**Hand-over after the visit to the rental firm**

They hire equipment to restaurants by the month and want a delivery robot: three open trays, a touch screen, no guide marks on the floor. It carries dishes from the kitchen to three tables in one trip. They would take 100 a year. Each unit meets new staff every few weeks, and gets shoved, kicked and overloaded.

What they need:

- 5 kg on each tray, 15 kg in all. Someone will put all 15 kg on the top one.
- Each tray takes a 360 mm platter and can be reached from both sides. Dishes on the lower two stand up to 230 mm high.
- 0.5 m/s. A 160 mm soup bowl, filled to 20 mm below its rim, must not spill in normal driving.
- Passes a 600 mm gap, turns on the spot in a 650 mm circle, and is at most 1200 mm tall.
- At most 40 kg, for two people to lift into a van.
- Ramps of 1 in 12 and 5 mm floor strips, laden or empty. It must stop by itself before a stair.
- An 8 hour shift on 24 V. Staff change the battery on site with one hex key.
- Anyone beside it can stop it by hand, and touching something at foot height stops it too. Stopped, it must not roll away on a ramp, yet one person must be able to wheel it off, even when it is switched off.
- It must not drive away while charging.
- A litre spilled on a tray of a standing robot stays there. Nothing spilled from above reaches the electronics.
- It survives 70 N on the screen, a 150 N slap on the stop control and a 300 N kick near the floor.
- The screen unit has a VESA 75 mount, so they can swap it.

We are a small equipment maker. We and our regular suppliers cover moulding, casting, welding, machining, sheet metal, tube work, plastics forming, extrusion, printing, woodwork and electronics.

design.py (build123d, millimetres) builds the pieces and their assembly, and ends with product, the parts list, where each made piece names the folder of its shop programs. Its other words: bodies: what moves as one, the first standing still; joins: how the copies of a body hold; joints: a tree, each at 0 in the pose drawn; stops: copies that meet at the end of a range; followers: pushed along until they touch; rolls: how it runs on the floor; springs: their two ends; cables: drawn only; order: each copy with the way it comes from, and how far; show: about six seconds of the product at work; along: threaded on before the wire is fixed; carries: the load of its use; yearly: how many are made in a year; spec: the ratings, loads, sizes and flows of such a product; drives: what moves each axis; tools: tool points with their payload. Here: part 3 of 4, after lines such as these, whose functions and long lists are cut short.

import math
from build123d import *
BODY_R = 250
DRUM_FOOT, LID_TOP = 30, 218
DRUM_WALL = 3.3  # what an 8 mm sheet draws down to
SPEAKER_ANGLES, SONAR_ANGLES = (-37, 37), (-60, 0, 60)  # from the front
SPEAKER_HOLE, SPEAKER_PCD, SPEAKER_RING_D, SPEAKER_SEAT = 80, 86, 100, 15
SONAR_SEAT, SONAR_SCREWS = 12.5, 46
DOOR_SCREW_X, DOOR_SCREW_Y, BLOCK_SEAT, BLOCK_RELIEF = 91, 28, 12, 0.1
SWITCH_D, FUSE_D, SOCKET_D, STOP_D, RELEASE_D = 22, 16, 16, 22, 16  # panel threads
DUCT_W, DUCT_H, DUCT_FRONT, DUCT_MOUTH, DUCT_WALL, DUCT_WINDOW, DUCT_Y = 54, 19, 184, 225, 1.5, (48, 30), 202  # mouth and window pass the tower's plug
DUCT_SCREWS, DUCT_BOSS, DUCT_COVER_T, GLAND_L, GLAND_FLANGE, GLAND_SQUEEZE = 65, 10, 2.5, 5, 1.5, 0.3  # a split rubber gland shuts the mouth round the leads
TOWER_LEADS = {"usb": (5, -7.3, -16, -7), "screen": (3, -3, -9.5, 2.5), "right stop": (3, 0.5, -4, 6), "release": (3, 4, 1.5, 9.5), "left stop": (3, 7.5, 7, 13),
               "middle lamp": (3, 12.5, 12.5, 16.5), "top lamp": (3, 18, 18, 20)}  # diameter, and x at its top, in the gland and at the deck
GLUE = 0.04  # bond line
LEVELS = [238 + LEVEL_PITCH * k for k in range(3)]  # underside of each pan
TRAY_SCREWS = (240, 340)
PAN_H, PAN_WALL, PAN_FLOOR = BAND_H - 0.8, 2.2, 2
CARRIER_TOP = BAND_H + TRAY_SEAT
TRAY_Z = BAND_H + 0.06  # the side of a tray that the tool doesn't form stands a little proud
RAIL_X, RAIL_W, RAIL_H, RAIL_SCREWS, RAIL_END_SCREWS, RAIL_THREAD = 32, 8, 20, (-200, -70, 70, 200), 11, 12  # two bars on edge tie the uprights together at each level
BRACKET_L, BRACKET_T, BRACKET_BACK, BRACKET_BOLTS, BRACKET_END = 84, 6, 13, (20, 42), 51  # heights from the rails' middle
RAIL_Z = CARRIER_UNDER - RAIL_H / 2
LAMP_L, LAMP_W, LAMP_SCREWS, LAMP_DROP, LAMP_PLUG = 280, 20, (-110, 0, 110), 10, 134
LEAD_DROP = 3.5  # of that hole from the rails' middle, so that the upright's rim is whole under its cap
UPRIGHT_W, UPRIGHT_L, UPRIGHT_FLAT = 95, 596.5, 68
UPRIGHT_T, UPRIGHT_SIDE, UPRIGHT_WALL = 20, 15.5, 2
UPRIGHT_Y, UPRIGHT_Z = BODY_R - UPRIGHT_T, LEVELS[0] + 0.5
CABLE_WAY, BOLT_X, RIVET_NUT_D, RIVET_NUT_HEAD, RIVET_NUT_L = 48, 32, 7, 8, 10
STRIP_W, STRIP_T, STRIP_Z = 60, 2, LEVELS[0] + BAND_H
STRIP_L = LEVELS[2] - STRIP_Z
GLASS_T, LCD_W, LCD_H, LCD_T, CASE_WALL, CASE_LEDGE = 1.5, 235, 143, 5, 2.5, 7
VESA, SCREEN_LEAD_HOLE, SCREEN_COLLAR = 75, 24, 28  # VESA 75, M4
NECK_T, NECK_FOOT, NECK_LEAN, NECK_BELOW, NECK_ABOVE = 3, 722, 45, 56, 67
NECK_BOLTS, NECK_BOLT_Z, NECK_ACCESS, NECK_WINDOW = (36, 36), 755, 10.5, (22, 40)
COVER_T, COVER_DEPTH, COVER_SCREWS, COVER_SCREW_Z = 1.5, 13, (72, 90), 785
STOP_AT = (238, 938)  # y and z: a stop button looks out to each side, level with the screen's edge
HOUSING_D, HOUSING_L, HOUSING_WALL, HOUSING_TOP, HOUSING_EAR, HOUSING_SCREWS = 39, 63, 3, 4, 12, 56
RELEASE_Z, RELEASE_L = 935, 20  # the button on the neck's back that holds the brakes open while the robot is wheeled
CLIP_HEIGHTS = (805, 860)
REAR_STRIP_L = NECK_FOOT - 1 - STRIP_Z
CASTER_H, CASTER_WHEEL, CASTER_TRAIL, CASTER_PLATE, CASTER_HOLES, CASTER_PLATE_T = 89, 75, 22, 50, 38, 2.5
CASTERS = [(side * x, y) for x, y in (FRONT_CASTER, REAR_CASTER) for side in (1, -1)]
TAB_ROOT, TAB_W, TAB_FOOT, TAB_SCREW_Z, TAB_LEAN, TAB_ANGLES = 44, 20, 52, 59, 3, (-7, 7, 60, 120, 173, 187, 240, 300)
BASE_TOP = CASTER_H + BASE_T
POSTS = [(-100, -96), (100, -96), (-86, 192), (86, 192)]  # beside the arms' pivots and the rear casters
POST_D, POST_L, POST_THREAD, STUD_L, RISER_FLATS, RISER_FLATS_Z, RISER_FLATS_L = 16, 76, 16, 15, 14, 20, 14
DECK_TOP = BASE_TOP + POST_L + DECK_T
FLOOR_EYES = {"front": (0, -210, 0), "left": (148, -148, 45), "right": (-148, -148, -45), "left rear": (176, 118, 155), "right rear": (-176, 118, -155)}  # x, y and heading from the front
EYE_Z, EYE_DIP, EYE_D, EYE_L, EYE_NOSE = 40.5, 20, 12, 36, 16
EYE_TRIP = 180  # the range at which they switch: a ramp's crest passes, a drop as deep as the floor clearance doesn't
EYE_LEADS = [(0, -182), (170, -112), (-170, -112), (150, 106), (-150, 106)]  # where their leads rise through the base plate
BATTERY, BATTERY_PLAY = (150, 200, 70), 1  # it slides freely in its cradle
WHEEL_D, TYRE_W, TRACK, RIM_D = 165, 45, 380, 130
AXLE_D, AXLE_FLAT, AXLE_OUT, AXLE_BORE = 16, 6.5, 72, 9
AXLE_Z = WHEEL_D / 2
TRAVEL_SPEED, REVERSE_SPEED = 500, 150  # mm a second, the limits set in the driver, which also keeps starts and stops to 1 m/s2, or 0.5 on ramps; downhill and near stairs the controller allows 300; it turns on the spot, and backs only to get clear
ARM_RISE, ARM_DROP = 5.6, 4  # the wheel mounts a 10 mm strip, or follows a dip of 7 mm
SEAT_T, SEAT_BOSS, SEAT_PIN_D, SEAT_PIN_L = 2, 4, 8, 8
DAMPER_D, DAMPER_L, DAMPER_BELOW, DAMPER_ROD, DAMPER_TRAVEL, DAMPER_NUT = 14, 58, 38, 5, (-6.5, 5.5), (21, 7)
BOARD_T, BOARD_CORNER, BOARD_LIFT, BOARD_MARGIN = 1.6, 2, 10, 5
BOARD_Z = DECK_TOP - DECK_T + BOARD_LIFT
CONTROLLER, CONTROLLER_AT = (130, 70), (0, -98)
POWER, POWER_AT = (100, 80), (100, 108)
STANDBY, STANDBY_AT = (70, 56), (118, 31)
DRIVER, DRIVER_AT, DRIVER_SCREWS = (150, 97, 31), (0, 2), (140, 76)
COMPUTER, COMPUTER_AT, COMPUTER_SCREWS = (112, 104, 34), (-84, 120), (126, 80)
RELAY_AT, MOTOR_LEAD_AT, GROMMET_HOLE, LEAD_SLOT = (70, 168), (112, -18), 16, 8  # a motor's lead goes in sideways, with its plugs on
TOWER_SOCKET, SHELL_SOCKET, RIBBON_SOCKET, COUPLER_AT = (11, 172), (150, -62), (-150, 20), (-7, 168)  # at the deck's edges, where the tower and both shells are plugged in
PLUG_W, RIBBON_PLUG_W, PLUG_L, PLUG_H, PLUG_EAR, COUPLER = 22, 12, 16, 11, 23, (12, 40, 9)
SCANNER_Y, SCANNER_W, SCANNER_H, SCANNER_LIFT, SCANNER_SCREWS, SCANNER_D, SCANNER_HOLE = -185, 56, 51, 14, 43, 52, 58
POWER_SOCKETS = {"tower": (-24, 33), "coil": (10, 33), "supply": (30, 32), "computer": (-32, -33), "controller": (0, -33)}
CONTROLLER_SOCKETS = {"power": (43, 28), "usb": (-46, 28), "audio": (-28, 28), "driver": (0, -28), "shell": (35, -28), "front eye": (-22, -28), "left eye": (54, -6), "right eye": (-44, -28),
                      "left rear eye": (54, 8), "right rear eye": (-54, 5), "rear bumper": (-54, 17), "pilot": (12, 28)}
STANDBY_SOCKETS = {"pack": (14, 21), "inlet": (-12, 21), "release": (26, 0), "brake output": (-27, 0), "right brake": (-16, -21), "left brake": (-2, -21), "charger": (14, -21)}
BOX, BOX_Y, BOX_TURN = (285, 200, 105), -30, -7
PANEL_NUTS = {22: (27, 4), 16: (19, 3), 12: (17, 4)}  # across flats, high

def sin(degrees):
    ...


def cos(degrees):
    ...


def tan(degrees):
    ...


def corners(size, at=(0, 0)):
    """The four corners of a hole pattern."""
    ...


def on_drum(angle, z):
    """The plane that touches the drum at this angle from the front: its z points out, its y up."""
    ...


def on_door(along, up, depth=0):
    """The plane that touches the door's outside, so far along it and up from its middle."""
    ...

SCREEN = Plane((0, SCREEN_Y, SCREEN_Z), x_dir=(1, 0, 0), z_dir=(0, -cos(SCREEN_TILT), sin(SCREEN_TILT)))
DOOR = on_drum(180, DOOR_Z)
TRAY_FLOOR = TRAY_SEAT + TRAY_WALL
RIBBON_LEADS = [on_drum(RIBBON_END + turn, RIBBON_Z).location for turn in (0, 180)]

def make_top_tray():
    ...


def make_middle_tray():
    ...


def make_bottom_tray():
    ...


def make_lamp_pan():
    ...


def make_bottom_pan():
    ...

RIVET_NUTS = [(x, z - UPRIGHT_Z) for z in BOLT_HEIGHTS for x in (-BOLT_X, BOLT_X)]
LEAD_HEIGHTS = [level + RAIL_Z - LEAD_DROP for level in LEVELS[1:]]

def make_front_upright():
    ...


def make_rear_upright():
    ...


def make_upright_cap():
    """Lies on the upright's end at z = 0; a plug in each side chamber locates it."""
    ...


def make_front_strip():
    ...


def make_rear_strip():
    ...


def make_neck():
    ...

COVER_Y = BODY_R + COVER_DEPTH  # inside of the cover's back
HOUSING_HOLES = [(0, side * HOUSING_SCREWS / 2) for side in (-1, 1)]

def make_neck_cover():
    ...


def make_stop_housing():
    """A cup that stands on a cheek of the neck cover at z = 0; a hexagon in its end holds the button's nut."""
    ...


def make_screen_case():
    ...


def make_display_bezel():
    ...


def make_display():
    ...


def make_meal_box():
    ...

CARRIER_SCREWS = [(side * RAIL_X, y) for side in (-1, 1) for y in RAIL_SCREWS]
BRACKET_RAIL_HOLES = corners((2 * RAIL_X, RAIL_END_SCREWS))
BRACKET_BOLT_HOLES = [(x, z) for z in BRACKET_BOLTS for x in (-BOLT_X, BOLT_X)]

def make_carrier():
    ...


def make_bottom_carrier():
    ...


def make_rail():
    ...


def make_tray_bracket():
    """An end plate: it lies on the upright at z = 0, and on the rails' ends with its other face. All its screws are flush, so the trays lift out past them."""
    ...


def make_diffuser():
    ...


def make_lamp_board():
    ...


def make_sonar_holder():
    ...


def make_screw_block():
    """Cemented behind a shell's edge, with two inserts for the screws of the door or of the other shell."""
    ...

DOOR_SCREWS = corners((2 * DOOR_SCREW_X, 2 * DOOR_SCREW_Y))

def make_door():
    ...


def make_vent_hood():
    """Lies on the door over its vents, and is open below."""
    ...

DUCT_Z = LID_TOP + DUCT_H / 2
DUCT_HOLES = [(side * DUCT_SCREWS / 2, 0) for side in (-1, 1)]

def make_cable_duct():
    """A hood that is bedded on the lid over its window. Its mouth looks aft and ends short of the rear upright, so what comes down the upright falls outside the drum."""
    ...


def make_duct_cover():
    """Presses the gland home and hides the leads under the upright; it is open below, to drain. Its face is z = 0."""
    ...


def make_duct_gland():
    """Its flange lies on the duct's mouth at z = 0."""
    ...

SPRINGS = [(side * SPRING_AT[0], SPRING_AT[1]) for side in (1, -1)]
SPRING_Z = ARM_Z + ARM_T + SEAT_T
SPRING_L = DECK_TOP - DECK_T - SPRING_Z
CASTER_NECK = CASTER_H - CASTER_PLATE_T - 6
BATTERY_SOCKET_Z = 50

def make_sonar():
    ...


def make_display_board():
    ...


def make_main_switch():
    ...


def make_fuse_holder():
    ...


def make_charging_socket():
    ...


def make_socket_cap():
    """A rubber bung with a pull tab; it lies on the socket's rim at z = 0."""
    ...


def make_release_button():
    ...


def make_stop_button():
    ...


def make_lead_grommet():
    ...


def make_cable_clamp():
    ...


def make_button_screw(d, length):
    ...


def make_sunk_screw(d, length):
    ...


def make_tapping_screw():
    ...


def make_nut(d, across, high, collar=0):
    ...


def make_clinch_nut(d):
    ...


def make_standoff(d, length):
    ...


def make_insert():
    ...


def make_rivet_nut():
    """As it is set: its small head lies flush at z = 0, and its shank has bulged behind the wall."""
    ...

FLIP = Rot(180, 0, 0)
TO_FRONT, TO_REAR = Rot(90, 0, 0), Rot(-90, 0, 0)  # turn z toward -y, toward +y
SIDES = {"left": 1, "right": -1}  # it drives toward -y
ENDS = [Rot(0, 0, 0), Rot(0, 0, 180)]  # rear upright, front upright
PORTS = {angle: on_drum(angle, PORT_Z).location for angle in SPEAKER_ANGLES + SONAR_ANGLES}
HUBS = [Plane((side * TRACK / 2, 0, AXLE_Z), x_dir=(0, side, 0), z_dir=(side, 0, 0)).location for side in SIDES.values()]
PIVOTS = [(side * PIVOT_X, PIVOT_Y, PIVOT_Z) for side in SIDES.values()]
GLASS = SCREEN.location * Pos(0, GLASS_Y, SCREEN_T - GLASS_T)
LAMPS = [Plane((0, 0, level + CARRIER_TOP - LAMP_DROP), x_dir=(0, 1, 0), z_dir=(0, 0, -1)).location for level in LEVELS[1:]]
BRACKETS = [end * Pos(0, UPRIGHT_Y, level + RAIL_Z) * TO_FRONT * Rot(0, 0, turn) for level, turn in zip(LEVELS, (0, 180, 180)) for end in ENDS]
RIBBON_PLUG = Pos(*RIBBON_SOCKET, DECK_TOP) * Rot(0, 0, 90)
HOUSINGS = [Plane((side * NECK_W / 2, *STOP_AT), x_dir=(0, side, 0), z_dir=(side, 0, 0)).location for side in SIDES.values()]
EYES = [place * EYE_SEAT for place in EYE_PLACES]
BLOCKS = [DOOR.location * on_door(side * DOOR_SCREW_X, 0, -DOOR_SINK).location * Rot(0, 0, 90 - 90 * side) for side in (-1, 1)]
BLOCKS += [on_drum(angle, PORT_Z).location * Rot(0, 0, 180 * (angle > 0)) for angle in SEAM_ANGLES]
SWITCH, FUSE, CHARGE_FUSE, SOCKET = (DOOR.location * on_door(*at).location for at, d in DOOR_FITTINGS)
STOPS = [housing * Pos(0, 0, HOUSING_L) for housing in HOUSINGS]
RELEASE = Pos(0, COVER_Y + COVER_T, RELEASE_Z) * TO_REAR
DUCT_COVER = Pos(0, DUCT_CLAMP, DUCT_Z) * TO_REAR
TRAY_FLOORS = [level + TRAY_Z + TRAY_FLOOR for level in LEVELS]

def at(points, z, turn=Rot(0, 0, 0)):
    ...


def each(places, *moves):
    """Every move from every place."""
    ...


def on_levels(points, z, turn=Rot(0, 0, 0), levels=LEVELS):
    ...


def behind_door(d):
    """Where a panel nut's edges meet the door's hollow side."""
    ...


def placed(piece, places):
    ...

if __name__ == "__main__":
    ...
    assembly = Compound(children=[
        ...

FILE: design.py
        *placed(make_sonar_holder(), [PORTS[angle] for angle in SONAR_ANGLES]),  # Sonar holder
        *placed(make_sonar(), [PORTS[angle] * Pos(0, 0, -SONAR_SEAT) for angle in SONAR_ANGLES]),  # Sonar
        *placed(make_tapping_screw(), [PORTS[angle] * Pos(0, side * SONAR_SCREWS / 2, -SONAR_SEAT - 2.5) * FLIP for angle in SONAR_ANGLES for side in (-1, 1)]),  # Sonar screw
        Pos(0, DUCT_Y, LID_TOP) * make_cable_duct(),  # Cable duct-1
        Pos(0, DUCT_MOUTH, DUCT_Z) * TO_REAR * make_duct_gland(),  # Duct gland-1
        DUCT_COVER * make_duct_cover(),  # Duct cover-1
        *placed(make_tapping_screw(), each([DUCT_COVER], *at(DUCT_HOLES, DUCT_COVER_T))),  # Duct screw
        *placed(make_screw_block(), BLOCKS),  # Screw block
        *placed(make_insert(), each(BLOCKS, *at([(0, -DOOR_SCREW_Y), (0, DOOR_SCREW_Y)], -DRUM_WALL - 2 * BLOCK_RELIEF))),  # Block insert
        DOOR.location * make_door(),  # Door-1
        DOOR.location * make_vent_hood(),  # Vent hood-1

        *placed(make_button_screw(4, 10), [DOOR.location * on_door(*place).location for place in sorted(DOOR_SCREWS)]),  # Door screw
        SWITCH * make_main_switch(),  # Main switch-1
        FUSE * make_fuse_holder(),  # Fuse holder-1
        CHARGE_FUSE * make_fuse_holder(),  # Charge fuse holder-1
        SOCKET * make_charging_socket(),  # Charging socket-1
        SOCKET * Pos(0, 0, 2.5) * make_socket_cap(),  # Socket cap-1
        *placed(make_nut(22, *PANEL_NUTS[22]), [SWITCH * behind_door(22), *each(STOPS, Pos(0, 0, -HOUSING_TOP) * FLIP)]),  # Switch nut
        *placed(make_nut(16, *PANEL_NUTS[16]), each([FUSE, CHARGE_FUSE, SOCKET], behind_door(16)) + [RELEASE * Pos(0, 0, -COVER_T) * FLIP]),  # Socket nut
        Pos(0, 0, LEVELS[0] + CARRIER_TOP) * make_bottom_carrier(),  # Bottom carrier-1
        *placed(make_sunk_screw(5, 16), at(POSTS, LEVELS[0] + CARRIER_TOP)),  # Riser screw
        *placed(make_carrier(), on_levels([(0, 0)], CARRIER_TOP, levels=LEVELS[1:])),  # Carrier
        *placed(make_tray_bracket(), BRACKETS),  # Tray bracket
        *placed(make_lead_grommet(), each(BRACKETS[2::2], Pos(0, LEAD_DROP, BRACKET_T)) + HOUSINGS),  # Lead grommet
        *placed(make_rail(), on_levels([(-RAIL_X, 0), (RAIL_X, 0)], RAIL_Z)),  # Rail
        *placed(make_sunk_screw(4, 16), each(BRACKETS, *at(BRACKET_RAIL_HOLES, 0, FLIP))),  # Rail screw
        *placed(make_sunk_screw(4, 10), on_levels(CARRIER_SCREWS, CARRIER_TOP)),  # Carrier screw
        *placed(make_standoff(4, CARRIER_TOP - PAN_FLOOR), on_levels(corners(TRAY_SCREWS), CARRIER_TOP, FLIP)),  # Tray standoff
        *placed(make_button_screw(4, 20), on_levels(corners(TRAY_SCREWS), TRAY_Z + TRAY_FLOOR)),  # Tray screw
        *placed(make_button_screw(4, 8), on_levels(corners(TRAY_SCREWS), PAN_FLOOR - PAN_WALL, FLIP)),  # Pan screw
        Pos(0, 0, LEVELS[0] + TRAY_Z) * make_bottom_tray(),  # Bottom tray-1
        Pos(0, 0, LEVELS[1] + TRAY_Z) * make_middle_tray(),  # Middle tray-1
        Pos(0, 0, LEVELS[2] + TRAY_Z) * make_top_tray(),  # Top tray-1
        Pos(0, 0, LEVELS[0]) * make_bottom_pan(),  # Bottom pan-1
        *placed(make_lamp_pan(), on_levels([(0, 0)], 0, levels=LEVELS[1:])),  # Lamp pan
        *placed(make_diffuser(), on_levels([(0, 0)], PAN_FLOOR, levels=LEVELS[1:])),  # Diffuser
        *placed(make_standoff(3, LAMP_DROP), on_levels([(0, y) for y in LAMP_SCREWS], CARRIER_TOP, FLIP, LEVELS[1:])),  # Lamp standoff
        *placed(make_lamp_board(), LAMPS),  # Lamp board
        *placed(make_button_screw(3, 6), each(LAMPS, *at([(x, 0) for x in LAMP_SCREWS], BOARD_T))),  # Lamp screw
        ENDS[0] * Pos(0, UPRIGHT_Y, UPRIGHT_Z) * make_rear_upright(),  # Rear upright-1
        ENDS[1] * Pos(0, UPRIGHT_Y, UPRIGHT_Z) * make_front_upright(),  # Front upright-1
        *placed(make_upright_cap(), each(ENDS, Pos(0, UPRIGHT_Y, UPRIGHT_Z + UPRIGHT_L))),  # Upright cap
        *placed(make_rivet_nut(), each(ENDS, *[Pos(x, UPRIGHT_Y, UPRIGHT_Z + z) * TO_FRONT for x, z in RIVET_NUTS])),  # Rivet nut
        *placed(make_sunk_screw(5, 16), each(BRACKETS, *at(BRACKET_BOLT_HOLES, BRACKET_T))),  # Bracket screw
        Pos(0, -BODY_R, STRIP_Z + STRIP_L / 2) * TO_FRONT * make_front_strip(),  # Front strip-1
        Pos(0, BODY_R, STRIP_Z + REAR_STRIP_L / 2) * TO_REAR * make_rear_strip(),  # Rear strip-1
        Pos(0, 0, 0) * make_neck(),  # Neck-1
        *placed(make_clinch_nut(5), [Pos(x, BODY_R + NECK_T, z) * TO_REAR for x, z in corners(NECK_BOLTS, (0, NECK_BOLT_Z))]),  # Neck nut
        *placed(make_button_screw(5, 10), [Pos(x, BODY_R - UPRIGHT_WALL, z) * TO_FRONT for x, z in corners(NECK_BOLTS, (0, NECK_BOLT_Z))]),  # Neck screw
        *placed(make_standoff(4, COVER_DEPTH), [Pos(x, BODY_R, z) * TO_REAR for x, z in corners(COVER_SCREWS, (0, COVER_SCREW_Z))]),  # Cover standoff
        *placed(make_cable_clamp(), [Pos(0, BODY_R + NECK_T, z) * TO_REAR for z in CLIP_HEIGHTS]),  # Cable clamp
        Pos(0, 0, 0) * make_neck_cover(),  # Neck cover-1
        *placed(make_button_screw(4, 8), [Pos(x, COVER_Y + COVER_T, z) * TO_REAR for x, z in corners(COVER_SCREWS, (0, COVER_SCREW_Z))]),  # Cover screw
        *placed(make_stop_housing(), HOUSINGS),  # Stop housing
        *placed(make_clinch_nut(4), each(HOUSINGS, *at(HOUSING_HOLES, -COVER_T, FLIP))),  # Housing nut
        *placed(make_button_screw(4, 8), each(HOUSINGS, *at(HOUSING_HOLES, HOUSING_WALL))),  # Housing screw
        *placed(make_stop_button(), STOPS),  # Stop button
        RELEASE * make_release_button(),  # Release button-1
        SCREEN.location * make_screen_case(),  # Screen case-1
        *placed(make_insert(), each([SCREEN.location], *at(corners((VESA, VESA)), 0, FLIP))),  # Screen insert
        *placed(make_button_screw(4, 10), each([SCREEN.location], *at(corners((VESA, VESA)), -NECK_T, FLIP))),  # Screen screw
        GLASS * make_display_bezel(),  # Display bezel-1
        GLASS * make_display(),  # Display-1
        GLASS * Pos(0, 0, -LCD_T) * make_display_board(),  # Display board-1
        *placed(make_meal_box(), [Pos(0, BOX_Y, TRAY_FLOORS[1] + k * BOX[2]) * Rot(0, 0, BOX_TURN) for k in (0, 1)]),  # Meal box
    ])


# ---- The product


def made(folder, material, finish, **more):
    return {"folder": folder, "material": material, "finish": finish, **more}


def bought(name, finish, material, grams, **more):
    return {"bought": name, "finish": finish, "material": material, "grams": grams, **more}


def thread(male, d, pitch, start, end, x=0, y=0):
    return {"male": male, "d": d, "pitch": pitch, "from": [x, y, start], "to": [x, y, end]}


def some(name, first, last=None):
    """The names of copies first to last."""
    return [f"{name}-{k}" for k in range(first, (last or first) + 1)]


def nth(name, k, count=1):
    """The names of the copies in set k, counted from 0, where a set has so many."""
    return some(name, k * count + 1, (k + 1) * count)


def put(copies, way=None, travel=30):
    return {"put": copies} if way is None else {"put": copies, "from": list(way), "travel": travel}


def group(name, *steps):
    return {"group": name, "steps": list(steps)}


def out_of(place):
    return Plane(place).z_dir


def lead(d, colour, *way, start="frame"):
    """A cable along straight runs between these corners, each rounded to a little over three diameters."""
    way = [Vector(corner) for corner in way]
    runs = [(b - a).normalized() for a, b in zip(way, way[1:])]
    through = [[start, way[0], runs[0]]]
    for corner, before, after in zip(way[1:], runs, runs[1:]):
        reach = 3.2 * d * tan(before.get_angle(after) / 2)
        through += [["frame", corner - before * reach, before], ["frame", corner + after * reach, after]]
    return {"d": d, "finish": f"{colour} rubber", "through": through + [["frame", way[-1], runs[-1]]]}


def point(place, x, y, z):
    return (place * Pos(x, y, z)).position


def socket(name, over, aside=0):
    """The last two corners of a cable that comes down, from this height, into a board's socket."""
    (board, (x, y)), = [(board, sockets[name]) for board, sockets in ((POWER_AT, POWER_SOCKETS), (CONTROLLER_AT, CONTROLLER_SOCKETS), (STANDBY_AT, STANDBY_SOCKETS)) if name in sockets]
    return [(board[0] + x + aside, board[1] + y, z) for z in (over, BOARD_Z + BOARD_T + 2)]


def battery_to_door(x, fitting, aside, depth):
    """Corners from the battery's plug, through a loop of slack, to a terminal so deep behind the door."""
    turn = point(fitting, aside, 0, -66)
    loop = [BATTERY_PLUG, (126, BATTERY_PLUG[1]), (126, 102), (154, 102), (154, 150)]
    return [*[(x, y, z) for y, z in loop], (turn.X, turn.Y, loop[-1][1]), turn, point(fitting, aside, 0, -depth)]


def door_to_deck(k, *start):
    """Corners of lead k from a terminal behind the door, through a loop of slack, round the riser and along the deck's side."""
    (x, y, _), low, high, lane = start[-1], 156 - 5 * k, 204 - 5 * k, 146 + 5 * k
    return [*start, (x, y, low), (20, 222 - 4 * k, low), (58 + 5 * k, 220, low), (58 + 5 * k, 220, high), (110, 207 - 2 * k, high), (lane, 160, 204), (lane, 80, 204)]


def tower_lead(name, colour, *way):
    """A lead from this way inside the rear upright: out of its foot, forward through the gland, and down through the duct into a plug at the deck's edge."""
    (d, _, x, end), y = TOWER_LEADS[name], way[-1][1]
    z = COUPLER_Z if name == "usb" else HARNESS_Z
    return lead(d, colour, *way, (x, y, way[-1][2] - 100), (x, y, DUCT_Z), (x, DUCT_LANE, DUCT_Z), (end, DUCT_LANE, z), (end, TOWER_SOCKET[1] + PLUG_L, z))


def neck_lead(name, colour, *way):
    """A lead from this way behind the screen: down the neck's slope and through its window into the rear upright."""
    x, y, back = TOWER_LEADS[name][1], tuple(way[-1])[1], COVER_Y - 5
    return tower_lead(name, colour, *way, (x, y, NECK_LANE + back - y), (x, back, NECK_LANE), (x, back, NECK_BOLT_Z + 10), (x, LANE, NECK_BOLT_Z - 10), (x, LANE, NECK_FOOT - 20))


def eye_lead(k, name, *way):
    """A step sensor's lead: back from its barrel, up through the base plate, and along this way to the controller."""
    tail, (x, y) = EYE_L - EYE_NOSE, EYE_LEADS[k]
    return lead(3, "grey", point(EYES[k], 0, 0, tail), point(EYES[k], 0, 0, tail + 12), (x, y, 78), (x, y, 112), *way, *socket(f"{name} eye", way[-1][2]))


def along_the_shell(k, angle, lift=0):
    """Corners of lead k from the front shell's plug, round under the shell's flange until near this angle from the front."""
    x, y, r = SHELL_SOCKET[0] + PLUG_L, SHELL_SOCKET[1] + 3.2 * k - 8, 214 + 4 * k
    return [(x, y, HARNESS_Z + lift), (x + 12 + 4 * k, y, HARNESS_Z + lift), *[(r * sin(a), -r * cos(a), 206 + lift) for a in range(55, angle + 10, -15)]]


def hub_fixed(k):
    return nth("Hub axle", k) + nth("Hub stator", k) + nth("Hub winding", k, 2) + nth("Hub encoder", k) + nth("Hub bearing inner ring", k, 2) + nth("Hub brake", k) + nth("Hub brake plate", k)


def hub_turning(k):
    return nth("Hub shell", k) + nth("Hub cover", k) + nth("Hub magnets", k) + nth("Tyre", k) + nth("Hub bearing outer ring", k, 2) + nth("Hub brake lining", k) + nth("Hub cap", k)


def arm_copies(k):
    return [copy for name, count in (("Swing arm", 1), ("Pivot block", 1), ("Pivot bush", 2), ("Block dowel", 2), ("Arm screw", 2), ("Axle packer", 1), ("Axle clamp", 1), ("Clamp dowel", 2), ("Clamp screw", 4),
                                     ("Spring seat", 1), ("Caster packer", 1), ("Caster plate", 1), ("Front caster screw", 4), ("Caster nut", 4)) for copy in nth(name, k, count)] + hub_fixed(k)


def caster_steps(k, screws):
    nuts = nth("Caster nut", k, 4)
    return [put(nth("Caster plate", k) + nth("Caster fork", k) + nth("Caster wheels", k), BELOW), put(nuts[::2], (-1, 0, 0), 20), put(nuts[1::2], (1, 0, 0), 20), put(screws, ABOVE, 40)]


def drive_steps(k, name, side):
    out, inward = (side, 0, 0), (-side, 0, 0)
    return [
        group(f"{name} pivot", put(nth("Pivot block", k)), put(nth("Block dowel", k, 2), ABOVE), put(some("Pivot bush", 2 * k + 1), out), put(some("Pivot bush", 2 * k + 2), inward)),
        put([f"@{name} pivot"], out, 110), put(nth("Shaft washer", k), out), put(nth("Shaft screw", k), out),
        group(f"{name} clamp", put(nth("Axle clamp", k)), put(nth("Clamp dowel", k, 2), ABOVE)),
        group(f"{name} drive", put(nth("Swing arm", k)), put(nth("Spring seat", k), ABOVE), put(nth("Axle packer", k), BELOW), put(hub_fixed(k) + hub_turning(k), out, 80), put([f"@{name} clamp"], BELOW, 50),
              put(nth("Clamp screw", k, 4), ABOVE, 55)),
        put([f"@{name} drive"], ABOVE, 180), put(nth("Arm screw", k, 2), ABOVE), put(nth("Caster packer", k), BELOW), *caster_steps(k, nth("Front caster screw", k, 4))]


def eye_steps(k):
    out = -out_of(EYES[k])
    return [group(f"step sensor {k + 1}", put(nth("Sensor bracket", k)), put(nth("Bracket nut", k, 2), BELOW, 10), put(nth("Floor sensor", k), out, 40),
                  put(some("Sensor nut", 2 * k + 1), -out), put(some("Sensor nut", 2 * k + 2), out)), put([f"@step sensor {k + 1}"], BELOW), put(nth("Sensor screw", k, 2), ABOVE)]


def stop_steps(k):
    out = out_of(HOUSINGS[k])
    return [group(f"stop {k + 1}", put(nth("Stop housing", k)), put(nth("Switch nut", k + 1), -out, 70), put(nth("Stop button", k), out, 50)),
            put(nth("Housing nut", k, 2), -out, 10), put(nth("Lead grommet", k + 2), out), put([f"@stop {k + 1}"], out), put(nth("Housing screw", k, 2), out)]


def bumper_steps(k, out):
    return [put(nth(name, k), out, 260) for name in ("Bumper switch", "Bumper cushion", "Bumper")]


def level_steps(k, carrier, pan):
    """A carrier with its rails, end plates, lamp and pan."""
    steps = [put([carrier]), put(nth("Tray standoff", k, 4), ABOVE), put(nth("Rail", k, 2), BELOW), put(nth("Carrier screw", k, 8), ABOVE)]
    for end, way in ((2 * k, REAR), (2 * k + 1, FRONT)):
        steps += [put(nth("Tray bracket", end), way), put(nth("Rail screw", end, 4), way)]
    if k:
        steps += [put(nth("Lamp standoff", k - 1, 3), ABOVE), put(nth("Lamp board", k - 1), BELOW), put(nth("Lamp screw", k - 1, 3), BELOW), group(f"pan {k}", put([pan]), put(nth("Diffuser", k - 1), ABOVE))]
    return group(f"level {k + 1}", *steps, put([f"@pan {k}" if k else pan], BELOW, 70), put(nth("Pan screw", k, 4), BELOW))


def tray_steps(k):
    """A level is bolted to both uprights, and gets its tray."""
    return [put(nth("Bracket screw", 2 * k, 4), FRONT, 20), put(nth("Bracket screw", 2 * k + 1, 4), REAR, 20), *([put(nth("Lead grommet", k - 1), FRONT, 10)] if k else []),
            put([TRAYS[k]], ABOVE, LEVELS[2] - LEVELS[k] + 30), put(nth("Tray screw", k, 4), ABOVE)]


def block_steps(*numbers):
    return [step for k in numbers for step in (group(f"block {k + 1}", put(nth("Screw block", k)), put(nth("Block insert", k, 2), out_of(BLOCKS[k]))), put([f"@block {k + 1}"], -out_of(BLOCKS[k])))]


def drum_steps():
    """Both shells with their fittings, bumpers and plugs, and the battery through the door."""
    front = [put(["Front shell-1"]), put(some("Seam seal", 1, 2), REAR), *block_steps(2, 3), *bumper_steps(0, FRONT)]
    for k, angle in enumerate(SPEAKER_ANGLES):
        out = out_of(PORTS[angle])
        front += [put(nth("Speaker ring", k), -out), put(nth("Speaker", k), -out), put(nth("Speaker screw", k, 4), -out), put(nth("Speaker grille", k), out)]
    for k, angle in enumerate(SONAR_ANGLES):
        front += [put(copies, -out_of(PORTS[angle])) for copies in (nth("Sonar holder", k), nth("Sonar", k), nth("Sonar screw", k, 2))]
    fittings = (("Main switch-1", "Switch nut-1", SWITCH), ("Fuse holder-1", "Socket nut-1", FUSE), ("Charge fuse holder-1", "Socket nut-2", CHARGE_FUSE), ("Charging socket-1", "Socket nut-3", SOCKET))
    return [
        group("front shell", *front), put(["@front shell"], FRONT, 280), put(["Harness plug-2"], (1, 0, 0), 15), put(["Ribbon plug-1"], (-1, 0, 0), 15),
        group("rear shell", put(["Rear shell-1"]), *block_steps(0, 1), *bumper_steps(1, REAR), put(["Drip rail-1"], REAR)), put(["@rear shell"], REAR, 280),
        *[put(nth("Drum screw", k), on_drum(angle, TAB_SCREW_Z).z_dir, 15) for k, angle in enumerate(TAB_ANGLES)],
        *[put(nth("Seam screw", k, 2), out_of(block), 15) for k, block in enumerate(BLOCKS[2:])],
        put(["Battery-1"], REAR, 360), group("clamp", put(["Battery clamp-1"]), put(["Battery pad-1"], FRONT)), put(["@clamp"], REAR, 160), put(some("Thumb screw", 1, 2), ABOVE, 15),
        group("door", put(["Door-1"]), put(["Vent hood-1"], DOOR.z_dir), *[step for unit, nut, place in fittings for step in (put([unit], out_of(place), 50), put([nut], -out_of(place), 50))]),
        put(["@door"], DOOR.z_dir, 60), *[put(nth("Door screw", k, 2), out_of(block), 15) for k, block in enumerate(BLOCKS[:2])], put(["Socket cap-1"], out_of(SOCKET), 10)]


ABOVE, BELOW, FRONT, REAR = (0, 0, 1), (0, 0, -1), (0, -1, 0), (0, 1, 0)
LANE, LAMP_LANE = BODY_R - 8, UPRIGHT_Y + 8  # where the cables run in the rear upright
NECK_LANE, DUCT_LANE = 887, 205  # the height at which they leave the neck's slope, and the y at which they drop through the lid
POLES = [("red", -1.5), ("black", 1.5)]  # a pair of cores, side by side
PLUG_Z, HARNESS_Z, COUPLER_Z, BLADE_X, BLADE_Z = DECK_TOP + 17, DECK_TOP + 8, DECK_TOP + COUPLER[2] / 2, RELAY_AT[0] - 21, DECK_TOP + 8
BATTERY_PLUG = (BATTERY[1] / 2 + 10, BASE_TOP + BATTERY_SOCKET_Z)
COMPUTER_SIDE, COMPUTER_FRONT = COMPUTER_AT[0] + COMPUTER[0] / 2 + 6, COMPUTER_AT[1] - COMPUTER[1] / 2 - 6
DRIVER_BACK, DRIVER_FRONT = DRIVER_AT[1] + DRIVER[1] / 2 + 7, DRIVER_AT[1] - DRIVER[1] / 2 - 4
DRIVER_SIDE = DRIVER[0] / 2 - 4
MOTOR = "servo hub motor 6.5 inch, 24 V 250 W, 6 N m, with Hall sensors, 1024-line encoder and spring-applied brake 3 N m, 4 W to open and 1 W to hold"
DAMPER = "hydraulic plunger damper M14x1.5, stroke 12 mm, 4 N s/mm, with return spring"
CASTER, PANEL = "twin-wheel swivel caster 75 mm, 60 kg", "touch display 10.1 inch, 12 V 6 W, USB-C"
STEEL, SHEET_ALUMINIUM, ALUMINIUM, PROFILE, BAR_STEEL = "mild steel S235", "aluminium 5052-H32", "aluminium 6061-T6", "aluminium 6063-T6", "free-cutting steel 11SMnPb30"
WHITE, BLACK, DARK = "white plastic", "black plastic", "#1c1d22 paint"
# The screws of suspension, posts, rails and brackets and the risers' studs go in with medium threadlocker
STANDARD_PARTS = {
    "ISO7380 M2.5x6": ["Scanner screw"], "ISO7380 M3x6": ["Board screw", "Lamp screw"], "ISO7380 M4x8": ["Cradle screw", "Deck screw", "Cover screw", "Pan screw", "Housing screw", "Sensor screw"],
    "ISO7380 M4x10": ["Door screw", "Seam screw", "Screen screw"], "ISO7380 M5x10": ["Neck screw"], "ISO7380 M5x14": ["Caster screw"], "ISO7380 M5x35": ["Front caster screw"],
    "ISO7380 M6x12": ["Shaft screw"], "ISO7380 M6x16": ["Post screw", "Hanger screw"], "ISO4762 M6x25": ["Arm screw"], "ISO4762 M6x45": ["Clamp screw"], "ISO4026 M5x8": ["Set screw"],
    "ISO10642 M4x10": ["Carrier screw"], "ISO10642 M4x16": ["Rail screw"], "ISO10642 M5x16": ["Riser screw", "Bracket screw"], "TAPPING 2.9x9.5": ["Speaker screw", "Sonar screw", "Duct screw"],
    "ISO2338 4x12": ["Hanger dowel"], "ISO2338 4x18": ["Block dowel"], "ISO2338 4x35": ["Clamp dowel"], "ISO4035 M14x1.5": ["Damper nut"],
    "ISO7040 M5": ["Caster nut"], "DIN9021 M6": ["Shaft washer"], "CLINCH M4": ["Cradle nut", "Deck nut", "Housing nut", "Bracket nut"], "CLINCH M5": ["Neck nut"],
    "STANDOFF M3x10": ["Board standoff", "Lamp standoff"], "STANDOFF M4x13": ["Cover standoff"], "STANDOFF M4x25": ["Tray standoff"], "INSERT M4x8": ["Block insert", "Screen insert"]}
CARRIERS, PANS, TRAYS = ["Bottom carrier-1", "Carrier-1", "Carrier-2"], ["Bottom pan-1", "Lamp pan-1", "Lamp pan-2"], ["Bottom tray-1", "Middle tray-1", "Top tray-1"]
UPRIGHTS = ["Rear upright-1", "Front upright-1"]

product = {
    "name": "Three-tray restaurant delivery robot",
    "yearly": 100,
    "pieces": {
        "Base plate": made("base_plate", STEEL, DARK),
        "Post": made("post", ALUMINIUM, "aluminium"),
        "Riser": made("riser", BAR_STEEL, "blackened steel", threads=[thread(True, 6, 1, -2.5, -STUD_L)]),
        "Deck": made("deck", SHEET_ALUMINIUM, "aluminium"),
        "Shaft hanger": made("shaft_hanger", ALUMINIUM, "aluminium"),
        "Pivot shaft": made("pivot_shaft", "stainless steel 303", "stainless steel"),
        "Pivot block": made("pivot_block", ALUMINIUM, "aluminium"),
        "Pivot bush": made("pivot_bush", "acetal (POM)", WHITE),
        "Swing arm": made("swing_arm", SHEET_ALUMINIUM, "aluminium"),
        "Axle packer": made("axle_packer", ALUMINIUM, "aluminium"),
        "Caster packer": made("caster_packer", ALUMINIUM, "aluminium"),
        "Axle clamp": made("axle_clamp", ALUMINIUM, "aluminium"),
        "Buffer": made("buffer", "rubber NR", "black rubber"),
        "Arm spring": made("arm_spring", "spring steel", "blackened steel"),
        "Spring seat": made("spring_seat", "acetal (POM)", WHITE),
        "Sensor bracket": made("sensor_bracket", SHEET_ALUMINIUM, "aluminium"),
        "Battery cradle": made("battery_cradle", SHEET_ALUMINIUM, "aluminium"),
        "Battery stop": made("battery_stop", SHEET_ALUMINIUM, "aluminium"),
        "Battery clamp": made("battery_clamp", SHEET_ALUMINIUM, "aluminium"),
        "Battery pad": made("battery_pad", "foam", "dark grey foam"),
        "Scanner bracket": made("scanner_bracket", SHEET_ALUMINIUM, "aluminium"),
        "Controller board": made("controller_board", "FR4", "green"),
        "Power board": made("power_board", "FR4", "green"),
        "Standby board": made("standby_board", "FR4", "green"),
        "Lamp board": made("lamp_board", "FR4", "white"),
        "Front shell": made("front_shell", "ABS", WHITE),
        "Rear shell": made("rear_shell", "ABS", WHITE),
        "Drum lid": made("drum_lid", "ABS", WHITE),
        "Bumper": made("bumper", "rubber EPDM", "black rubber"),
        "Bumper cushion": made("bumper_cushion", "foam", "black foam"),
        "Speaker grille": made("speaker_grille", "steel DC01", "black paint"),
        "Speaker ring": made("speaker_ring", "ABS", BLACK),
        "Sonar holder": made("sonar_holder", "ABS", BLACK),
        "Cable duct": made("cable_duct", "PA12", BLACK),
        "Duct cover": made("duct_cover", "PA12", BLACK),
        "Screw block": made("screw_block", "ABS", WHITE),
        "Door": made("door", "ABS", WHITE),
        "Vent hood": made("vent_hood", "PA12", BLACK),
        "Drip rail": made("drip_rail", "PA12", BLACK),
        "Bottom carrier": made("bottom_carrier", SHEET_ALUMINIUM, "aluminium"),
        "Carrier": made("carrier", SHEET_ALUMINIUM, "aluminium"),
        "Rail": made("rail", ALUMINIUM, "aluminium"),
        "Tray bracket": made("tray_bracket", SHEET_ALUMINIUM, DARK),
        "Bottom tray": made("bottom_tray", "ABS", WHITE),
        "Middle tray": made("middle_tray", "ABS", WHITE),
        "Top tray": made("top_tray", "ABS", WHITE),
        "Bottom pan": made("bottom_pan", "ABS", "#1c1d22 plastic"),
        "Lamp pan": made("lamp_pan", "ABS", "#1c1d22 plastic"),
        "Diffuser": made("diffuser", "acrylic", "frosted clear"),
        "Front upright": made("front_upright", PROFILE, DARK),
        "Rear upright": made("rear_upright", PROFILE, DARK),
        "Upright cap": made("upright_cap", "PA12", DARK),
        "Front strip": made("front_strip", "acrylic", WHITE),
        "Rear strip": made("rear_strip", "acrylic", WHITE),
        "Neck": made("neck", STEEL, DARK),
        "Neck cover": made("neck_cover", "steel DC01", DARK),
        "Stop housing": made("stop_housing", "PA12", "yellow paint"),
        "Screen case": made("screen_case", "PA12", "white paint"),
        "Hub axle": bought(MOTOR, "steel", "steel", 320),
        "Hub stator": bought(MOTOR, "dark grey paint", "steel", 760),
        "Hub winding": bought(MOTOR, "copper", "copper", 110),
        "Hub encoder": bought(MOTOR, "green plastic", "FR4", 10),
        "Hub bearing inner ring": bought(MOTOR, "steel", "steel", 13),
        "Hub bearing outer ring": bought(MOTOR, "steel", "steel", 26),  # with the balls and seals
        "Hub magnets": bought(MOTOR, "nickel", "steel", 150),
        "Hub shell": bought(MOTOR, "dark grey paint", "aluminium", 820),
        "Hub cover": bought(MOTOR, "dark grey paint", "aluminium", 140),
        "Hub brake": bought(MOTOR, "zinc steel", "steel", 280),  # with its coil and springs
        "Hub brake plate": bought(MOTOR, "steel", "steel", 65),
        "Hub brake lining": bought(MOTOR, "brown plastic", "bakelite", 6),
        "Hub cap": bought(MOTOR, "dark grey paint", "aluminium", 32),
        "Tyre": bought(MOTOR, "black rubber", "rubber", 420),
        "Caster plate": bought(CASTER, "zinc steel", "steel", 90),
        "Caster fork": bought(CASTER, BLACK, "PA6", 40),
        "Caster wheels": bought(CASTER, "grey plastic", "PA6", 130),
        "Damper": bought(DAMPER, "blackened steel", "steel", 52, threads=[thread(True, DAMPER_D, 1.5, DAMPER_L - DAMPER_BELOW, -DAMPER_BELOW)]),
        "Damper rod": bought(DAMPER, "chrome", "steel", 6),
        "Battery": bought("lithium-ion battery 24 V 15 Ah with pull strap, thermistor and common-port protection board for 30 A, 60 A peak", "#2a8fc8 plastic", "PVC", 2600),
        "Motor driver": bought("two-channel hub servo driver 24 V, 15 A continuous and 30 A peak a channel, with a brake output that drops to half voltage to hold, RS-485", "black paint", "aluminium", 430),
        "Computer": bought("fanless ARM computer 12 V 7 W with Wi-Fi", "grey paint", "aluminium", 520),
        "Motor relay": bought("relay 24 V 70 A, normally open", BLACK, "PA6", 40),
        "Laser scanner": bought("sealed 2D laser scanner 5 V 2 W, USB", BLACK, "PC", 105, threads=[thread(False, 2.5, 0.45, 0, 6, x, y) for x, y in corners((SCANNER_SCREWS, SCANNER_SCREWS))]),
        "Sonar": bought("waterproof ultrasonic range sensor 5 V 0.1 W", BLACK, "ABS", 15),
        "Floor sensor": bought(f"time-of-flight laser switch M12, range 1 m, set to {EYE_TRIP} mm, 5 V 0.1 W", BLACK, "ABS", 12, threads=[thread(True, EYE_D, 1, -EYE_NOSE, EYE_L - EYE_NOSE)]),
        "Bumper switch": bought("self-adhesive ribbon switch 14 x 740, normally open, 24 V 0.1 A, with end resistor", "grey rubber", "rubber", 32),
        "Speaker": bought("waterproof speaker 3 inch, 4 ohm 5 W", "black paint", "steel", 150),
        "Main switch": bought("latching main switch 24 V 30 A, M22", BLACK, "PA6", 35, threads=[thread(True, 22, 1, 0, -12)]),
        "Fuse holder": bought("panel fuse holder M16 with slow 30 A fuse", BLACK, "bakelite", 18, threads=[thread(True, 16, 1, 0, -12)]),
        "Charge fuse holder": bought("panel fuse holder M16 with 5 A fuse", BLACK, "bakelite", 18, threads=[thread(True, 16, 1, 0, -12)]),
        "Charging socket": bought("charging socket GX16, 3 poles (plus, minus, pilot), 5 A", "nickel", "zinc", 15, threads=[thread(True, 16, 1, 0, -12)]),
        "Stop button": bought("emergency stop button 22 mm, latching, normally closed, 24 V 3 A", "red plastic", "PA6", 40, threads=[thread(True, 22, 1, 0, -12)]),
        "Release button": bought("sealed push button M16, momentary, normally open, 24 V 2 A", "blue plastic", "PA6", 10, threads=[thread(True, RELEASE_D, 1, 0, -12)]),
        "Switch nut": bought("panel nut M22x1", "nickel", "brass", 8, threads=[thread(False, 22, 1, 0, PANEL_NUTS[22][1])]),
        "Socket nut": bought("panel nut M16x1", "nickel", "brass", 3, threads=[thread(False, 16, 1, 0, PANEL_NUTS[16][1])]),
        "Sensor nut": bought("panel nut M12x1", BLACK, "PA6", 0.6, threads=[thread(False, EYE_D, 1, 0, PANEL_NUTS[12][1])]),
        "Harness socket": bought("keyed 14-pole socket with fixing lug, 3 A a pole", BLACK, "PA6", 6),
        "Harness plug": bought("keyed 14-pole plug with friction lock, 3 A a pole", WHITE, "PA6", 6),
        "Ribbon socket": bought("keyed 2-pole socket with fixing lug, 3 A a pole", BLACK, "PA6", 3),
        "Ribbon plug": bought("keyed 2-pole plug with friction lock, 3 A a pole", WHITE, "PA6", 3),
        "USB coupler": bought("USB-C coupler", BLACK, "ABS", 8),
        "Display bezel": bought(PANEL, "#0c1020 plastic", "PC", 25),
        "Display": bought(PANEL, "#20c8f0 plastic", "glass", 345),
        "Display board": bought(PANEL, "green plastic", "FR4", 40),
        "Tray screw": bought("stainless sealing screw M4x20, button head with O-ring", "stainless steel", "stainless steel 304", 2.3, threads=[thread(True, 4, 0.7, 0, -20)]),
        "Thumb screw": bought("knurled thumb screw DIN 464 M4x10", "zinc steel", "steel", 8, threads=[thread(True, 4, 0.7, 0, -10)]),
        "Rivet nut": bought("blind rivet nut M5, thin head", "zinc steel", "steel", 1.5, set=True, threads=[thread(False, 5, 0.8, 0, -RIVET_NUT_L)]),
        "Grommet": bought("slit rubber grommet 11 x 16 for 3 mm sheet", "black rubber", "rubber", 1.2),
        "Lead grommet": bought("slit push-in rubber grommet 4.4 x 12", "black rubber", "rubber", 0.8),
        "Scanner grommet": bought("EPDM grommet 51 x 58 for 2 mm sheet", "black rubber", "rubber EPDM", 4),
        "Riser sleeve": bought("EPDM sleeve 12 x 21 x 21", "black rubber", "rubber EPDM", 6),
        "Lid seal": bought("self-adhesive closed-cell EPDM foam tape 6 x 2", "dark grey foam", "foam", 3),
        "Seam seal": bought("self-adhesive closed-cell EPDM foam tape 3 x 2", "dark grey foam", "foam", 0.2),
        "Duct gland": bought("split EPDM cable entry gland 51 x 16, for one 5 mm and six 3 mm leads", "black rubber", "rubber EPDM", 6),
        "Socket cap": bought("push-in rubber cap for GX16", "black rubber", "rubber", 1.2),
        "Cable clamp": bought("self-adhesive flat cable clamp 20 x 5", WHITE, "PA6", 1.5),
        "Drum screw": {"bought": "ISO10642 M3x8", "finish": "blackened steel"},
        "Meal box": bought("meal carton 285 x 200 x 105", "#dfe6fa paint", "card", 90, prop=True),
        **{name: {"bought": size} for size, names in STANDARD_PARTS.items() for name in names}},
    "bodies": {
        "frame": ["Base plate-1"],
        **{f"{name} arm": arm_copies(k) for k, name in enumerate(SIDES)},
        **{f"{name} wheel": hub_turning(k) for k, name in enumerate(SIDES)},
        **{f"{name} damper": nth("Damper rod", k) for k, name in enumerate(SIDES)},
        **{f"caster swivel {k + 1}": nth("Caster fork", k) for k in range(4)},
        **{f"caster wheel {k + 1}": nth("Caster wheels", k) for k in range(4)}},
    "joins": [
        *[[copy, host, "press"] for copies, host in (
            (some("Cradle nut", 1, 8) + some("Grommet", 3, 7), "Base plate-1"), (some("Deck nut", 1, 16) + some("Board standoff", 1, 12) + some("Grommet", 1, 2), "Deck-1"), (["Scanner grommet-1"], "Drum lid-1"),
            (some("Neck nut", 1, 4) + some("Cover standoff", 1, 4), "Neck-1"), (some("Housing nut", 1, 4) + some("Lead grommet", 3, 4), "Neck cover-1"), (some("Screen insert", 1, 4), "Screen case-1"),
            *[(nth("Pivot bush", k, 2), f"Pivot block-{k + 1}") for k in range(2)], *[(nth("Harness plug", k), f"Harness socket-{k + 1}") for k in range(2)],
            *[(nth(name, k, count), f"{host}-{k + 1}") for k in range(2) for name, count, host in (("Block dowel", 2, "Pivot block"), ("Clamp dowel", 2, "Axle clamp"), ("Hanger dowel", 1, "Shaft hanger"), ("Spring seat", 1, "Swing arm"))],
            *[(nth("Bracket nut", k, 2), f"Sensor bracket-{k + 1}") for k in range(len(EYES))], (["Ribbon plug-1"], "Ribbon socket-1"), (["Duct gland-1"], "Cable duct-1"), (["Socket cap-1"], "Charging socket-1"),
            *[(nth("Block insert", k, 2), f"Screw block-{k + 1}") for k in range(4)], *[(nth("Riser sleeve", k), f"Riser-{k + 1}") for k in range(4)],
            *[(nth("Tray standoff", k, 4), CARRIERS[k]) for k in range(3)], *[(nth("Lamp standoff", k, 3), CARRIERS[k + 1]) for k in range(2)],
            *[(nth("Lead grommet", k), f"Tray bracket-{2 * k + 3}") for k in range(2)]) for copy in copies],
        *[[copy, upright, "stake"] for k, upright in enumerate(UPRIGHTS) for copy in nth("Rivet nut", k, 12)],

        # ABS and acrylic are solvent-cemented and duct, vent hood and drip rail are set in epoxy, and the uprights' caps, speakers and sonars in polyurethane sealant; grilles, strips, ribbons, foam, buffers, bezel, coupler and cable clamps lie on adhesive tape, which isn't drawn
        *[[copy, "Front shell-1", "glue"] for copy in some("Speaker ring", 1, 2) + some("Speaker grille", 1, 2) + some("Sonar holder", 1, 3) + some("Screw block", 3, 4) + some("Seam seal", 1, 2) + ["Bumper switch-1", "Bumper cushion-1"]],
        *[[copy, "Rear shell-1", "glue"] for copy in some("Screw block", 1, 2) + ["Bumper switch-2", "Bumper cushion-2", "Drip rail-1"]], *[[copy, "Drum lid-1", "glue"] for copy in ("Cable duct-1", "Lid seal-1")],
        *[[copy, "Neck-1", "glue"] for copy in some("Cable clamp", 1, 2)], *[[copy, "Base plate-1", "glue"] for copy in some("Buffer", 1, 4)],
        *[[f"Bumper-{k}", f"Bumper cushion-{k}", "glue"] for k in (1, 2)], *[[f"Upright cap-{k}", upright, "glue"] for k, upright in enumerate(UPRIGHTS, 1)],
        ["Diffuser-1", "Lamp pan-1", "glue"], ["Diffuser-2", "Lamp pan-2", "glue"], ["Front strip-1", "Front upright-1", "glue"], ["Rear strip-1", "Rear upright-1", "glue"],
        ["Vent hood-1", "Door-1", "glue"], ["Battery pad-1", "Battery clamp-1", "glue"], ["USB coupler-1", "Deck-1", "glue"], ["Display bezel-1", "Screen case-1", "glue"],
        ["Meal box-1", "Middle tray-1", "rests"], ["Meal box-2", "Meal box-1", "rests"]],
    "joints": [
        *[{"name": f"{name} arm", "type": "hinge", "on": "frame", "moves": f"{name} arm", "at": pivot, "axis": [1, 0, 0], "range": [-ARM_DROP, ARM_RISE]} for name, pivot in zip(SIDES, PIVOTS)],
        *[{"name": f"{name} wheel", "type": "hinge", "on": f"{name} arm", "moves": f"{name} wheel", "at": hub.position, "axis": [1, 0, 0]} for name, hub in zip(SIDES, HUBS)],
        *[{"name": f"{name} damper", "type": "slide", "on": "frame", "moves": f"{name} damper", "at": [x, y, SPRING_Z + SEAT_BOSS], "axis": [0, 0, 1], "range": list(DAMPER_TRAVEL)} for name, (x, y) in zip(SIDES, SPRINGS)],
        *[{"name": f"caster swivel {k}", "type": "hinge", "on": on, "moves": f"caster swivel {k}", "at": [x, y, CASTER_NECK], "axis": [0, 0, 1]}
          for k, ((x, y), on) in enumerate(zip(CASTERS, ("left arm", "right arm", "frame", "frame")), 1)],
        *[{"name": f"caster wheel {k}", "type": "hinge", "on": f"caster swivel {k}", "moves": f"caster wheel {k}", "at": [x, y + CASTER_TRAIL, CASTER_WHEEL / 2], "axis": [1, 0, 0]} for k, (x, y) in enumerate(CASTERS, 1)]],
    "stops": [{"joint": f"{name} arm", "at": angle, "between": [f"Swing arm-{k}", f"Buffer-{k + front}"]} for k, name in enumerate(SIDES, 1) for angle, front in ((-ARM_DROP, 0), (ARM_RISE, 2))],
    "springs": [{"copy": f"Arm spring-{k}", "from": [f"{name} arm", [x, y, SPRING_Z]], "to": ["frame", [x, y, SPRING_Z + SPRING_L]]} for k, (name, (x, y)) in enumerate(zip(SIDES, SPRINGS), 1)],
    "followers": [{"joint": f"{name} damper", "between": [f"Damper rod-{k}", f"Spring seat-{k}"], "toward": -1} for k, name in enumerate(SIDES, 1)],
    "drives": [{"joint": f"{name} wheel", "by": [f"Hub stator-{k}", f"Hub magnets-{k}"], "rated": 6, "peak": 16, "speed": round(math.degrees(TRAVEL_SPEED / AXLE_Z)), "brake": True} for k, name in enumerate(SIDES, 1)],
    "rolls": {"along": FRONT, "wheels": [[f"{name} wheel", f"Tyre-{k}"] for k, name in enumerate(SIDES, 1)] + [[f"caster wheel {k}", f"Caster wheels-{k}"] for k in range(1, 5)]},
    "tools": [{"on": tray, "at": [0, 0, z], "payload_kg": 5} for tray, z in zip(TRAYS, TRAY_FLOORS)],
    "carries": [{"on": [tray], "newtons": 50} for tray in TRAYS],
    # 24 V battery (15 Ah, 30 A, 60 A peak) > slow 30 A fuse > main switch > motor relay > driver (15 A a channel, 30 A peak: 10.4 A give 6 N m, 28 A give 16)
    # Driver > each hub motor, in one cable through its axle: phases, Halls and encoder; the brake's two cores branch off at its plug to the standby board
    # Driver's brake output (24 V 0.33 A to open, then 12 V 0.17 A) > standby board (diode) > both brakes
    # 24 V switched > power board (resettable fuse) > both stop buttons, in series > relay coil > the controller's arming switch. A button drops the relay: the drives are cut, both brakes close, the computer runs on
    # The controller sees the stop loop open and disarms, so the drives stay off when the button is released, until the screen is touched
    # 24 V standby: battery > 5 A fuse > standby board (resettable fuse) > release button > diode > both brakes. It passes neither main fuse, main switch nor relay: while the button is held, a stopped robot can be wheeled
    # 12 V 3 A from the power board: computer 0.6 A, screen 0.5 A, two lamp boards 0.12 A each, switched there by the controller
    # 5 V 3 A from the power board: controller with its tilt sensor and gyro, three sonars, five floor sensors, amplifier and two speakers; 5 V 0.4 A from the computer's USB: laser scanner
    # Signals: computer > screen (USB-C), scanner (USB), controller (USB, audio); controller > driver (RS-485, enable); both bumper switches and the floor sensors > controller, which takes the enable away, so that the brakes close
    # Charging socket (4 A) > standby board (diode, so the socket's pins are dead) > 5 A fuse > the battery's protection board
    # The charger's plug bridges the socket's pilot to minus > standby board > controller, where it clamps the arming line: the relay can't close while the plug is in
    # At work it takes 37 W: 20.3 for computer, screen, lamps and scanner, 3 for the 5 V rail, 2 for the brakes, 1.6 for the relay, 10 for driver and travel. 324 Wh last 8.8 h; then it shuts down, and keeps 36 Wh for the release
    "cables": [
        lead(4, "red", *battery_to_door(9, FUSE, 0, 40)),
        lead(4, "red", point(FUSE, -6, 0, -27), point(SWITCH, 9, 0, -25)),
        lead(4, "red", point(SWITCH, 4, -4, -30), point(SWITCH, 4, -4, -80), (39, 163, 146), (35, 205, 146), (35, 205, BLADE_Z), (35, RELAY_AT[1] + 7, BLADE_Z), (BLADE_X, RELAY_AT[1] + 7, BLADE_Z)),
        lead(4, "red", (BLADE_X, RELAY_AT[1] - 7, BLADE_Z), (35, RELAY_AT[1] - 7, BLADE_Z), (35, 120, BLADE_Z), (16, 85, PLUG_Z), (16, DRIVER_BACK, PLUG_Z)),
        lead(4, "black", (-9, *BATTERY_PLUG), (-9, 130, BATTERY_PLUG[1]), (-20, 150, 160), (-20, 196, 160), (-20, 196, 198), (2, 128, 198), (4, 104, BLADE_Z), (4, 80, PLUG_Z), (4, DRIVER_BACK, PLUG_Z)),
        lead(2.5, "red", *battery_to_door(-48.5, CHARGE_FUSE, 0, 40)), lead(2.5, "black", *battery_to_door(-51.5, SOCKET, 3.5, 18)),
        lead(2.5, "red", *door_to_deck(1, point(CHARGE_FUSE, -6, 0, -32), point(CHARGE_FUSE, -20, 0, -44)), *socket("pack", 204, -2)),
        lead(4, "red", *door_to_deck(0, point(SOCKET, -2, 0, -18), point(SOCKET, -2, 0, -50)), *socket("inlet", 204)),
        lead(2.5, "black", (19, DRIVER_BACK, PLUG_Z + 4), (19, 68, PLUG_Z + 4), (70, 64, 196), (120, 64, 196), *socket("pack", 196, 2)),
        lead(3, "grey", (DRIVER_SIDE, 8, PLUG_Z), (80, 8, PLUG_Z), (82, 20, 198), *socket("brake output", 198)),
        *[lead(3, "black", (side * DRIVER_SIDE, -8, PLUG_Z), (side * 82, -8, PLUG_Z), *way, *socket(f"{name} brake", way[-1][2])) for (name, side), way in zip(SIDES.items(), ([(100, -4, 198)], [(-82, -8, 208), (70, 0, 208)]))],
        lead(3, "grey", *reversed(socket("charger", 199)), (110, -45, 199), *socket("pilot", 199)),
        lead(3, "grey", (TOWER_SOCKET[0] + 7, TOWER_SOCKET[1] - PLUG_L, HARNESS_Z), (TOWER_SOCKET[0] + 7, 145, HARNESS_Z), (TOWER_SOCKET[0] + 7, 145, 208), (40, 122, 208), (120, 80, 208), *socket("release", 208)),
        lead(3, "red", point(SWITCH, -4, -4, -30), point(SWITCH, -4, -4, -76), (49, 165, 150), (49, 214, 150), (49, 214, 197), (102, 206, 197), (128, 170, 197), *socket("supply", 197, -2)),
        lead(3, "black", (22, DRIVER_BACK, PLUG_Z), (22, 74, PLUG_Z), (60, 110, 200), (110, 120, 200), *socket("supply", 200, 2)),
        *[lead(2, "blue", (BLADE_X, RELAY_AT[1] + y, BLADE_Z + 12), (41, RELAY_AT[1] + y, BLADE_Z + 12), (41, RELAY_AT[1] + y, z), *socket("coil", z, math.copysign(1.25, y))) for y, z in ((-7, 205), (7, 208))],
        *[lead(7, "black", (side * (TRACK / 2 - AXLE_OUT), 0, AXLE_Z), (side * 95, 0, AXLE_Z), (side * 95, 0, 118), (side * MOTOR_LEAD_AT[0], MOTOR_LEAD_AT[1], 146),
               (side * MOTOR_LEAD_AT[0], MOTOR_LEAD_AT[1], PLUG_Z), (side * DRIVER_SIDE, MOTOR_LEAD_AT[1], PLUG_Z), start=f"{name} arm") for name, side in SIDES.items()],
        lead(4, "black", (COMPUTER_SIDE, COMPUTER_AT[1] - 24, PLUG_Z - 1), (-14, COMPUTER_AT[1] - 24, PLUG_Z - 1), (12, 90, 204), *socket("computer", 204)),
        lead(4, "grey", *reversed(socket("controller", 204)), (94, 45, 204), (94, -40, 204), *socket("power", 204)),
        lead(4, "grey", (0, DRIVER_FRONT, PLUG_Z), (0, -64, PLUG_Z), (0, -95, 200), *socket("driver", 200)),
        lead(4, "black", (COMPUTER_AT[0] - 30, COMPUTER_FRONT, PLUG_Z - 1), (-114, 42, PLUG_Z - 1), (-108, 10, 202), (-100, -70, 202), *socket("usb", 202)),
        lead(3, "black", (COMPUTER_AT[0] - 14, COMPUTER_FRONT, PLUG_Z - 1), (-98, 45, PLUG_Z - 1), (-92, 15, 207), (-85, -56, 207), *socket("audio", 207)),
        lead(4, "black", (COMPUTER_AT[0] - 46, COMPUTER_FRONT, PLUG_Z - 1), (-130, 40, PLUG_Z - 1), (-130, -70, 208), (-110, -120, 208), (-12, -140, 204), (-12, SCANNER_Y + SCANNER_W / 2, 204)),
        *[eye_lead(k, name, *way) for k, (name, way) in enumerate(zip(FLOOR_EYES, (
            [(*EYE_LEADS[0], 135), (-70, -212, 135), (-70, -212, 197)], [(*EYE_LEADS[1], 197), (100, -114, 197)], [(*EYE_LEADS[2], 197)],
            *[[(side * 166, 106, 150), (side * 166, 106, 195), (side * 166, -30, 195), (side * 84, -80, 195)] for side in SIDES.values()])))],
        lead(5, "grey", (SHELL_SOCKET[0] - PLUG_L, SHELL_SOCKET[1], HARNESS_Z), (114, SHELL_SOCKET[1], HARNESS_Z), (78, -92, 206), *socket("shell", 206)),
        lead(3, "grey", *along_the_shell(0, 60), point(PORTS[60], 0, 26, -40), point(PORTS[60], 0, 0, -40), point(PORTS[60], 0, 0, -SONAR_SEAT - 9)),
        *[lead(1.8, colour, *along_the_shell(k, angle, -x), point(PORTS[angle], x, 44 - x, -SPEAKER_SEAT - 12), point(PORTS[angle], x, 27, -SPEAKER_SEAT - 12))
          for k, angle in zip((1, 3), SPEAKER_ANGLES[::-1]) for colour, x in POLES],
        *[lead(3, "grey", *along_the_shell(k, angle), point(PORTS[angle], 0, 44, -SONAR_SEAT - 7), point(PORTS[angle], 0, 18, -SONAR_SEAT - 7)) for k, angle in ((2, 0), (4, -60))],
        *[lead(1.8, colour, *way(x), point(end, 0, 70, x - 14), point(end, 0, x, x - 14), point(end, 0, x, GLUE)) for colour, x in POLES for end, way in zip(RIBBON_LEADS, (
            lambda x: [along_the_shell(5, 60, x)[0], (224 + x, SHELL_SOCKET[1] + 8, HARNESS_Z + x)],
            lambda x: [point(RIBBON_PLUG, x, PLUG_L, 8), point(RIBBON_PLUG, x, PLUG_L + 20 + x, 8), (-186 - x, -30, 190 + x), (-222 - x, -30, 190 + x), (-222 - x, 66, 190 + x)]))],
        lead(3, "grey", point(RIBBON_PLUG, 0, -PLUG_L, 8), point(RIBBON_PLUG, 0, -PLUG_L - 16, 8), (-92, 0, 197), (-80, -50, 197), *socket("rear bumper", 197)),
        lead(4, "grey", (TOWER_SOCKET[0], TOWER_SOCKET[1] - PLUG_L, HARNESS_Z), (TOWER_SOCKET[0], 136, HARNESS_Z), (45, 136, 200), *socket("tower", 200)),
        lead(4, "black", (COUPLER_AT[0], COUPLER_AT[1] - COUPLER[1] / 2, COUPLER_Z), (COUPLER_AT[0], 140, COUPLER_Z), (COUPLER_AT[0], COMPUTER_AT[1], PLUG_Z - 1), (COMPUTER_SIDE, COMPUTER_AT[1], PLUG_Z - 1)),
        neck_lead("usb", "black", point(GLASS, -7, 7, -LCD_T - 3), point(GLASS, -7, -8, -LCD_T - 14), point(SCREEN.location, -7, -10, -16)),
        neck_lead("screen", "black", point(GLASS, 5, 7, -LCD_T - 3), point(GLASS, 1, -8, -LCD_T - 14), point(SCREEN.location, -2, -10, -16)),
        *[neck_lead(f"{name} stop", "yellow", point(stop, 0, 0, -34), (TOWER_LEADS[f"{name} stop"][1], *STOP_AT)) for name, stop in zip(SIDES, STOPS)],
        neck_lead("release", "grey", *[point(RELEASE, TOWER_LEADS["release"][1], 0, -depth) for depth in (RELEASE_L, RELEASE_L + 11)]),
        *[tower_lead(f"{name} lamp", "blue", (0, LAMP_PLUG + 4, z + LEAD_DROP), (0, LAMP_PLUG + 50, z), (0, LAMP_LANE, z), (0, LAMP_LANE, z - 20)) for name, z in zip(("middle", "top"), LEAD_HEIGHTS)]],
    "order": [
        put(["Base plate-1"]), put(some("Cradle nut", 1, 8), BELOW), put(some("Grommet", 3, 7), ABOVE),
        # The hangers go on with the shaft in them, so they are in line before their screws are tightened
        *[group(f"hanger {k + 1}", put(nth("Shaft hanger", k)), put(nth("Hanger dowel", k), ABOVE)) for k in range(2)],
        group("shaft", put(["Pivot shaft-1"]), *[put([f"@hanger {k}"], (side, 0, 0), 70) for k, side in enumerate(SIDES.values(), 1)]),
        put(["@shaft"], BELOW), put(some("Hanger screw", 1, 4), ABOVE), put(some("Set screw", 1, 2), BELOW, 12), put(some("Post", 1, 4), ABOVE), put(some("Post screw", 1, 4), BELOW),
        *[step for k in (0, 1) for step in caster_steps(k + 2, nth("Caster screw", k, 4))], put(some("Buffer", 1, 4), ABOVE),
        *[step for k in range(len(EYES)) for step in eye_steps(k)],
        *[step for k, (name, side) in enumerate(SIDES.items()) for step in drive_steps(k, name, side)],
        put(["Battery stop-1", "Battery cradle-1"], ABOVE, 120), put(some("Cradle screw", 1, 6), ABOVE),
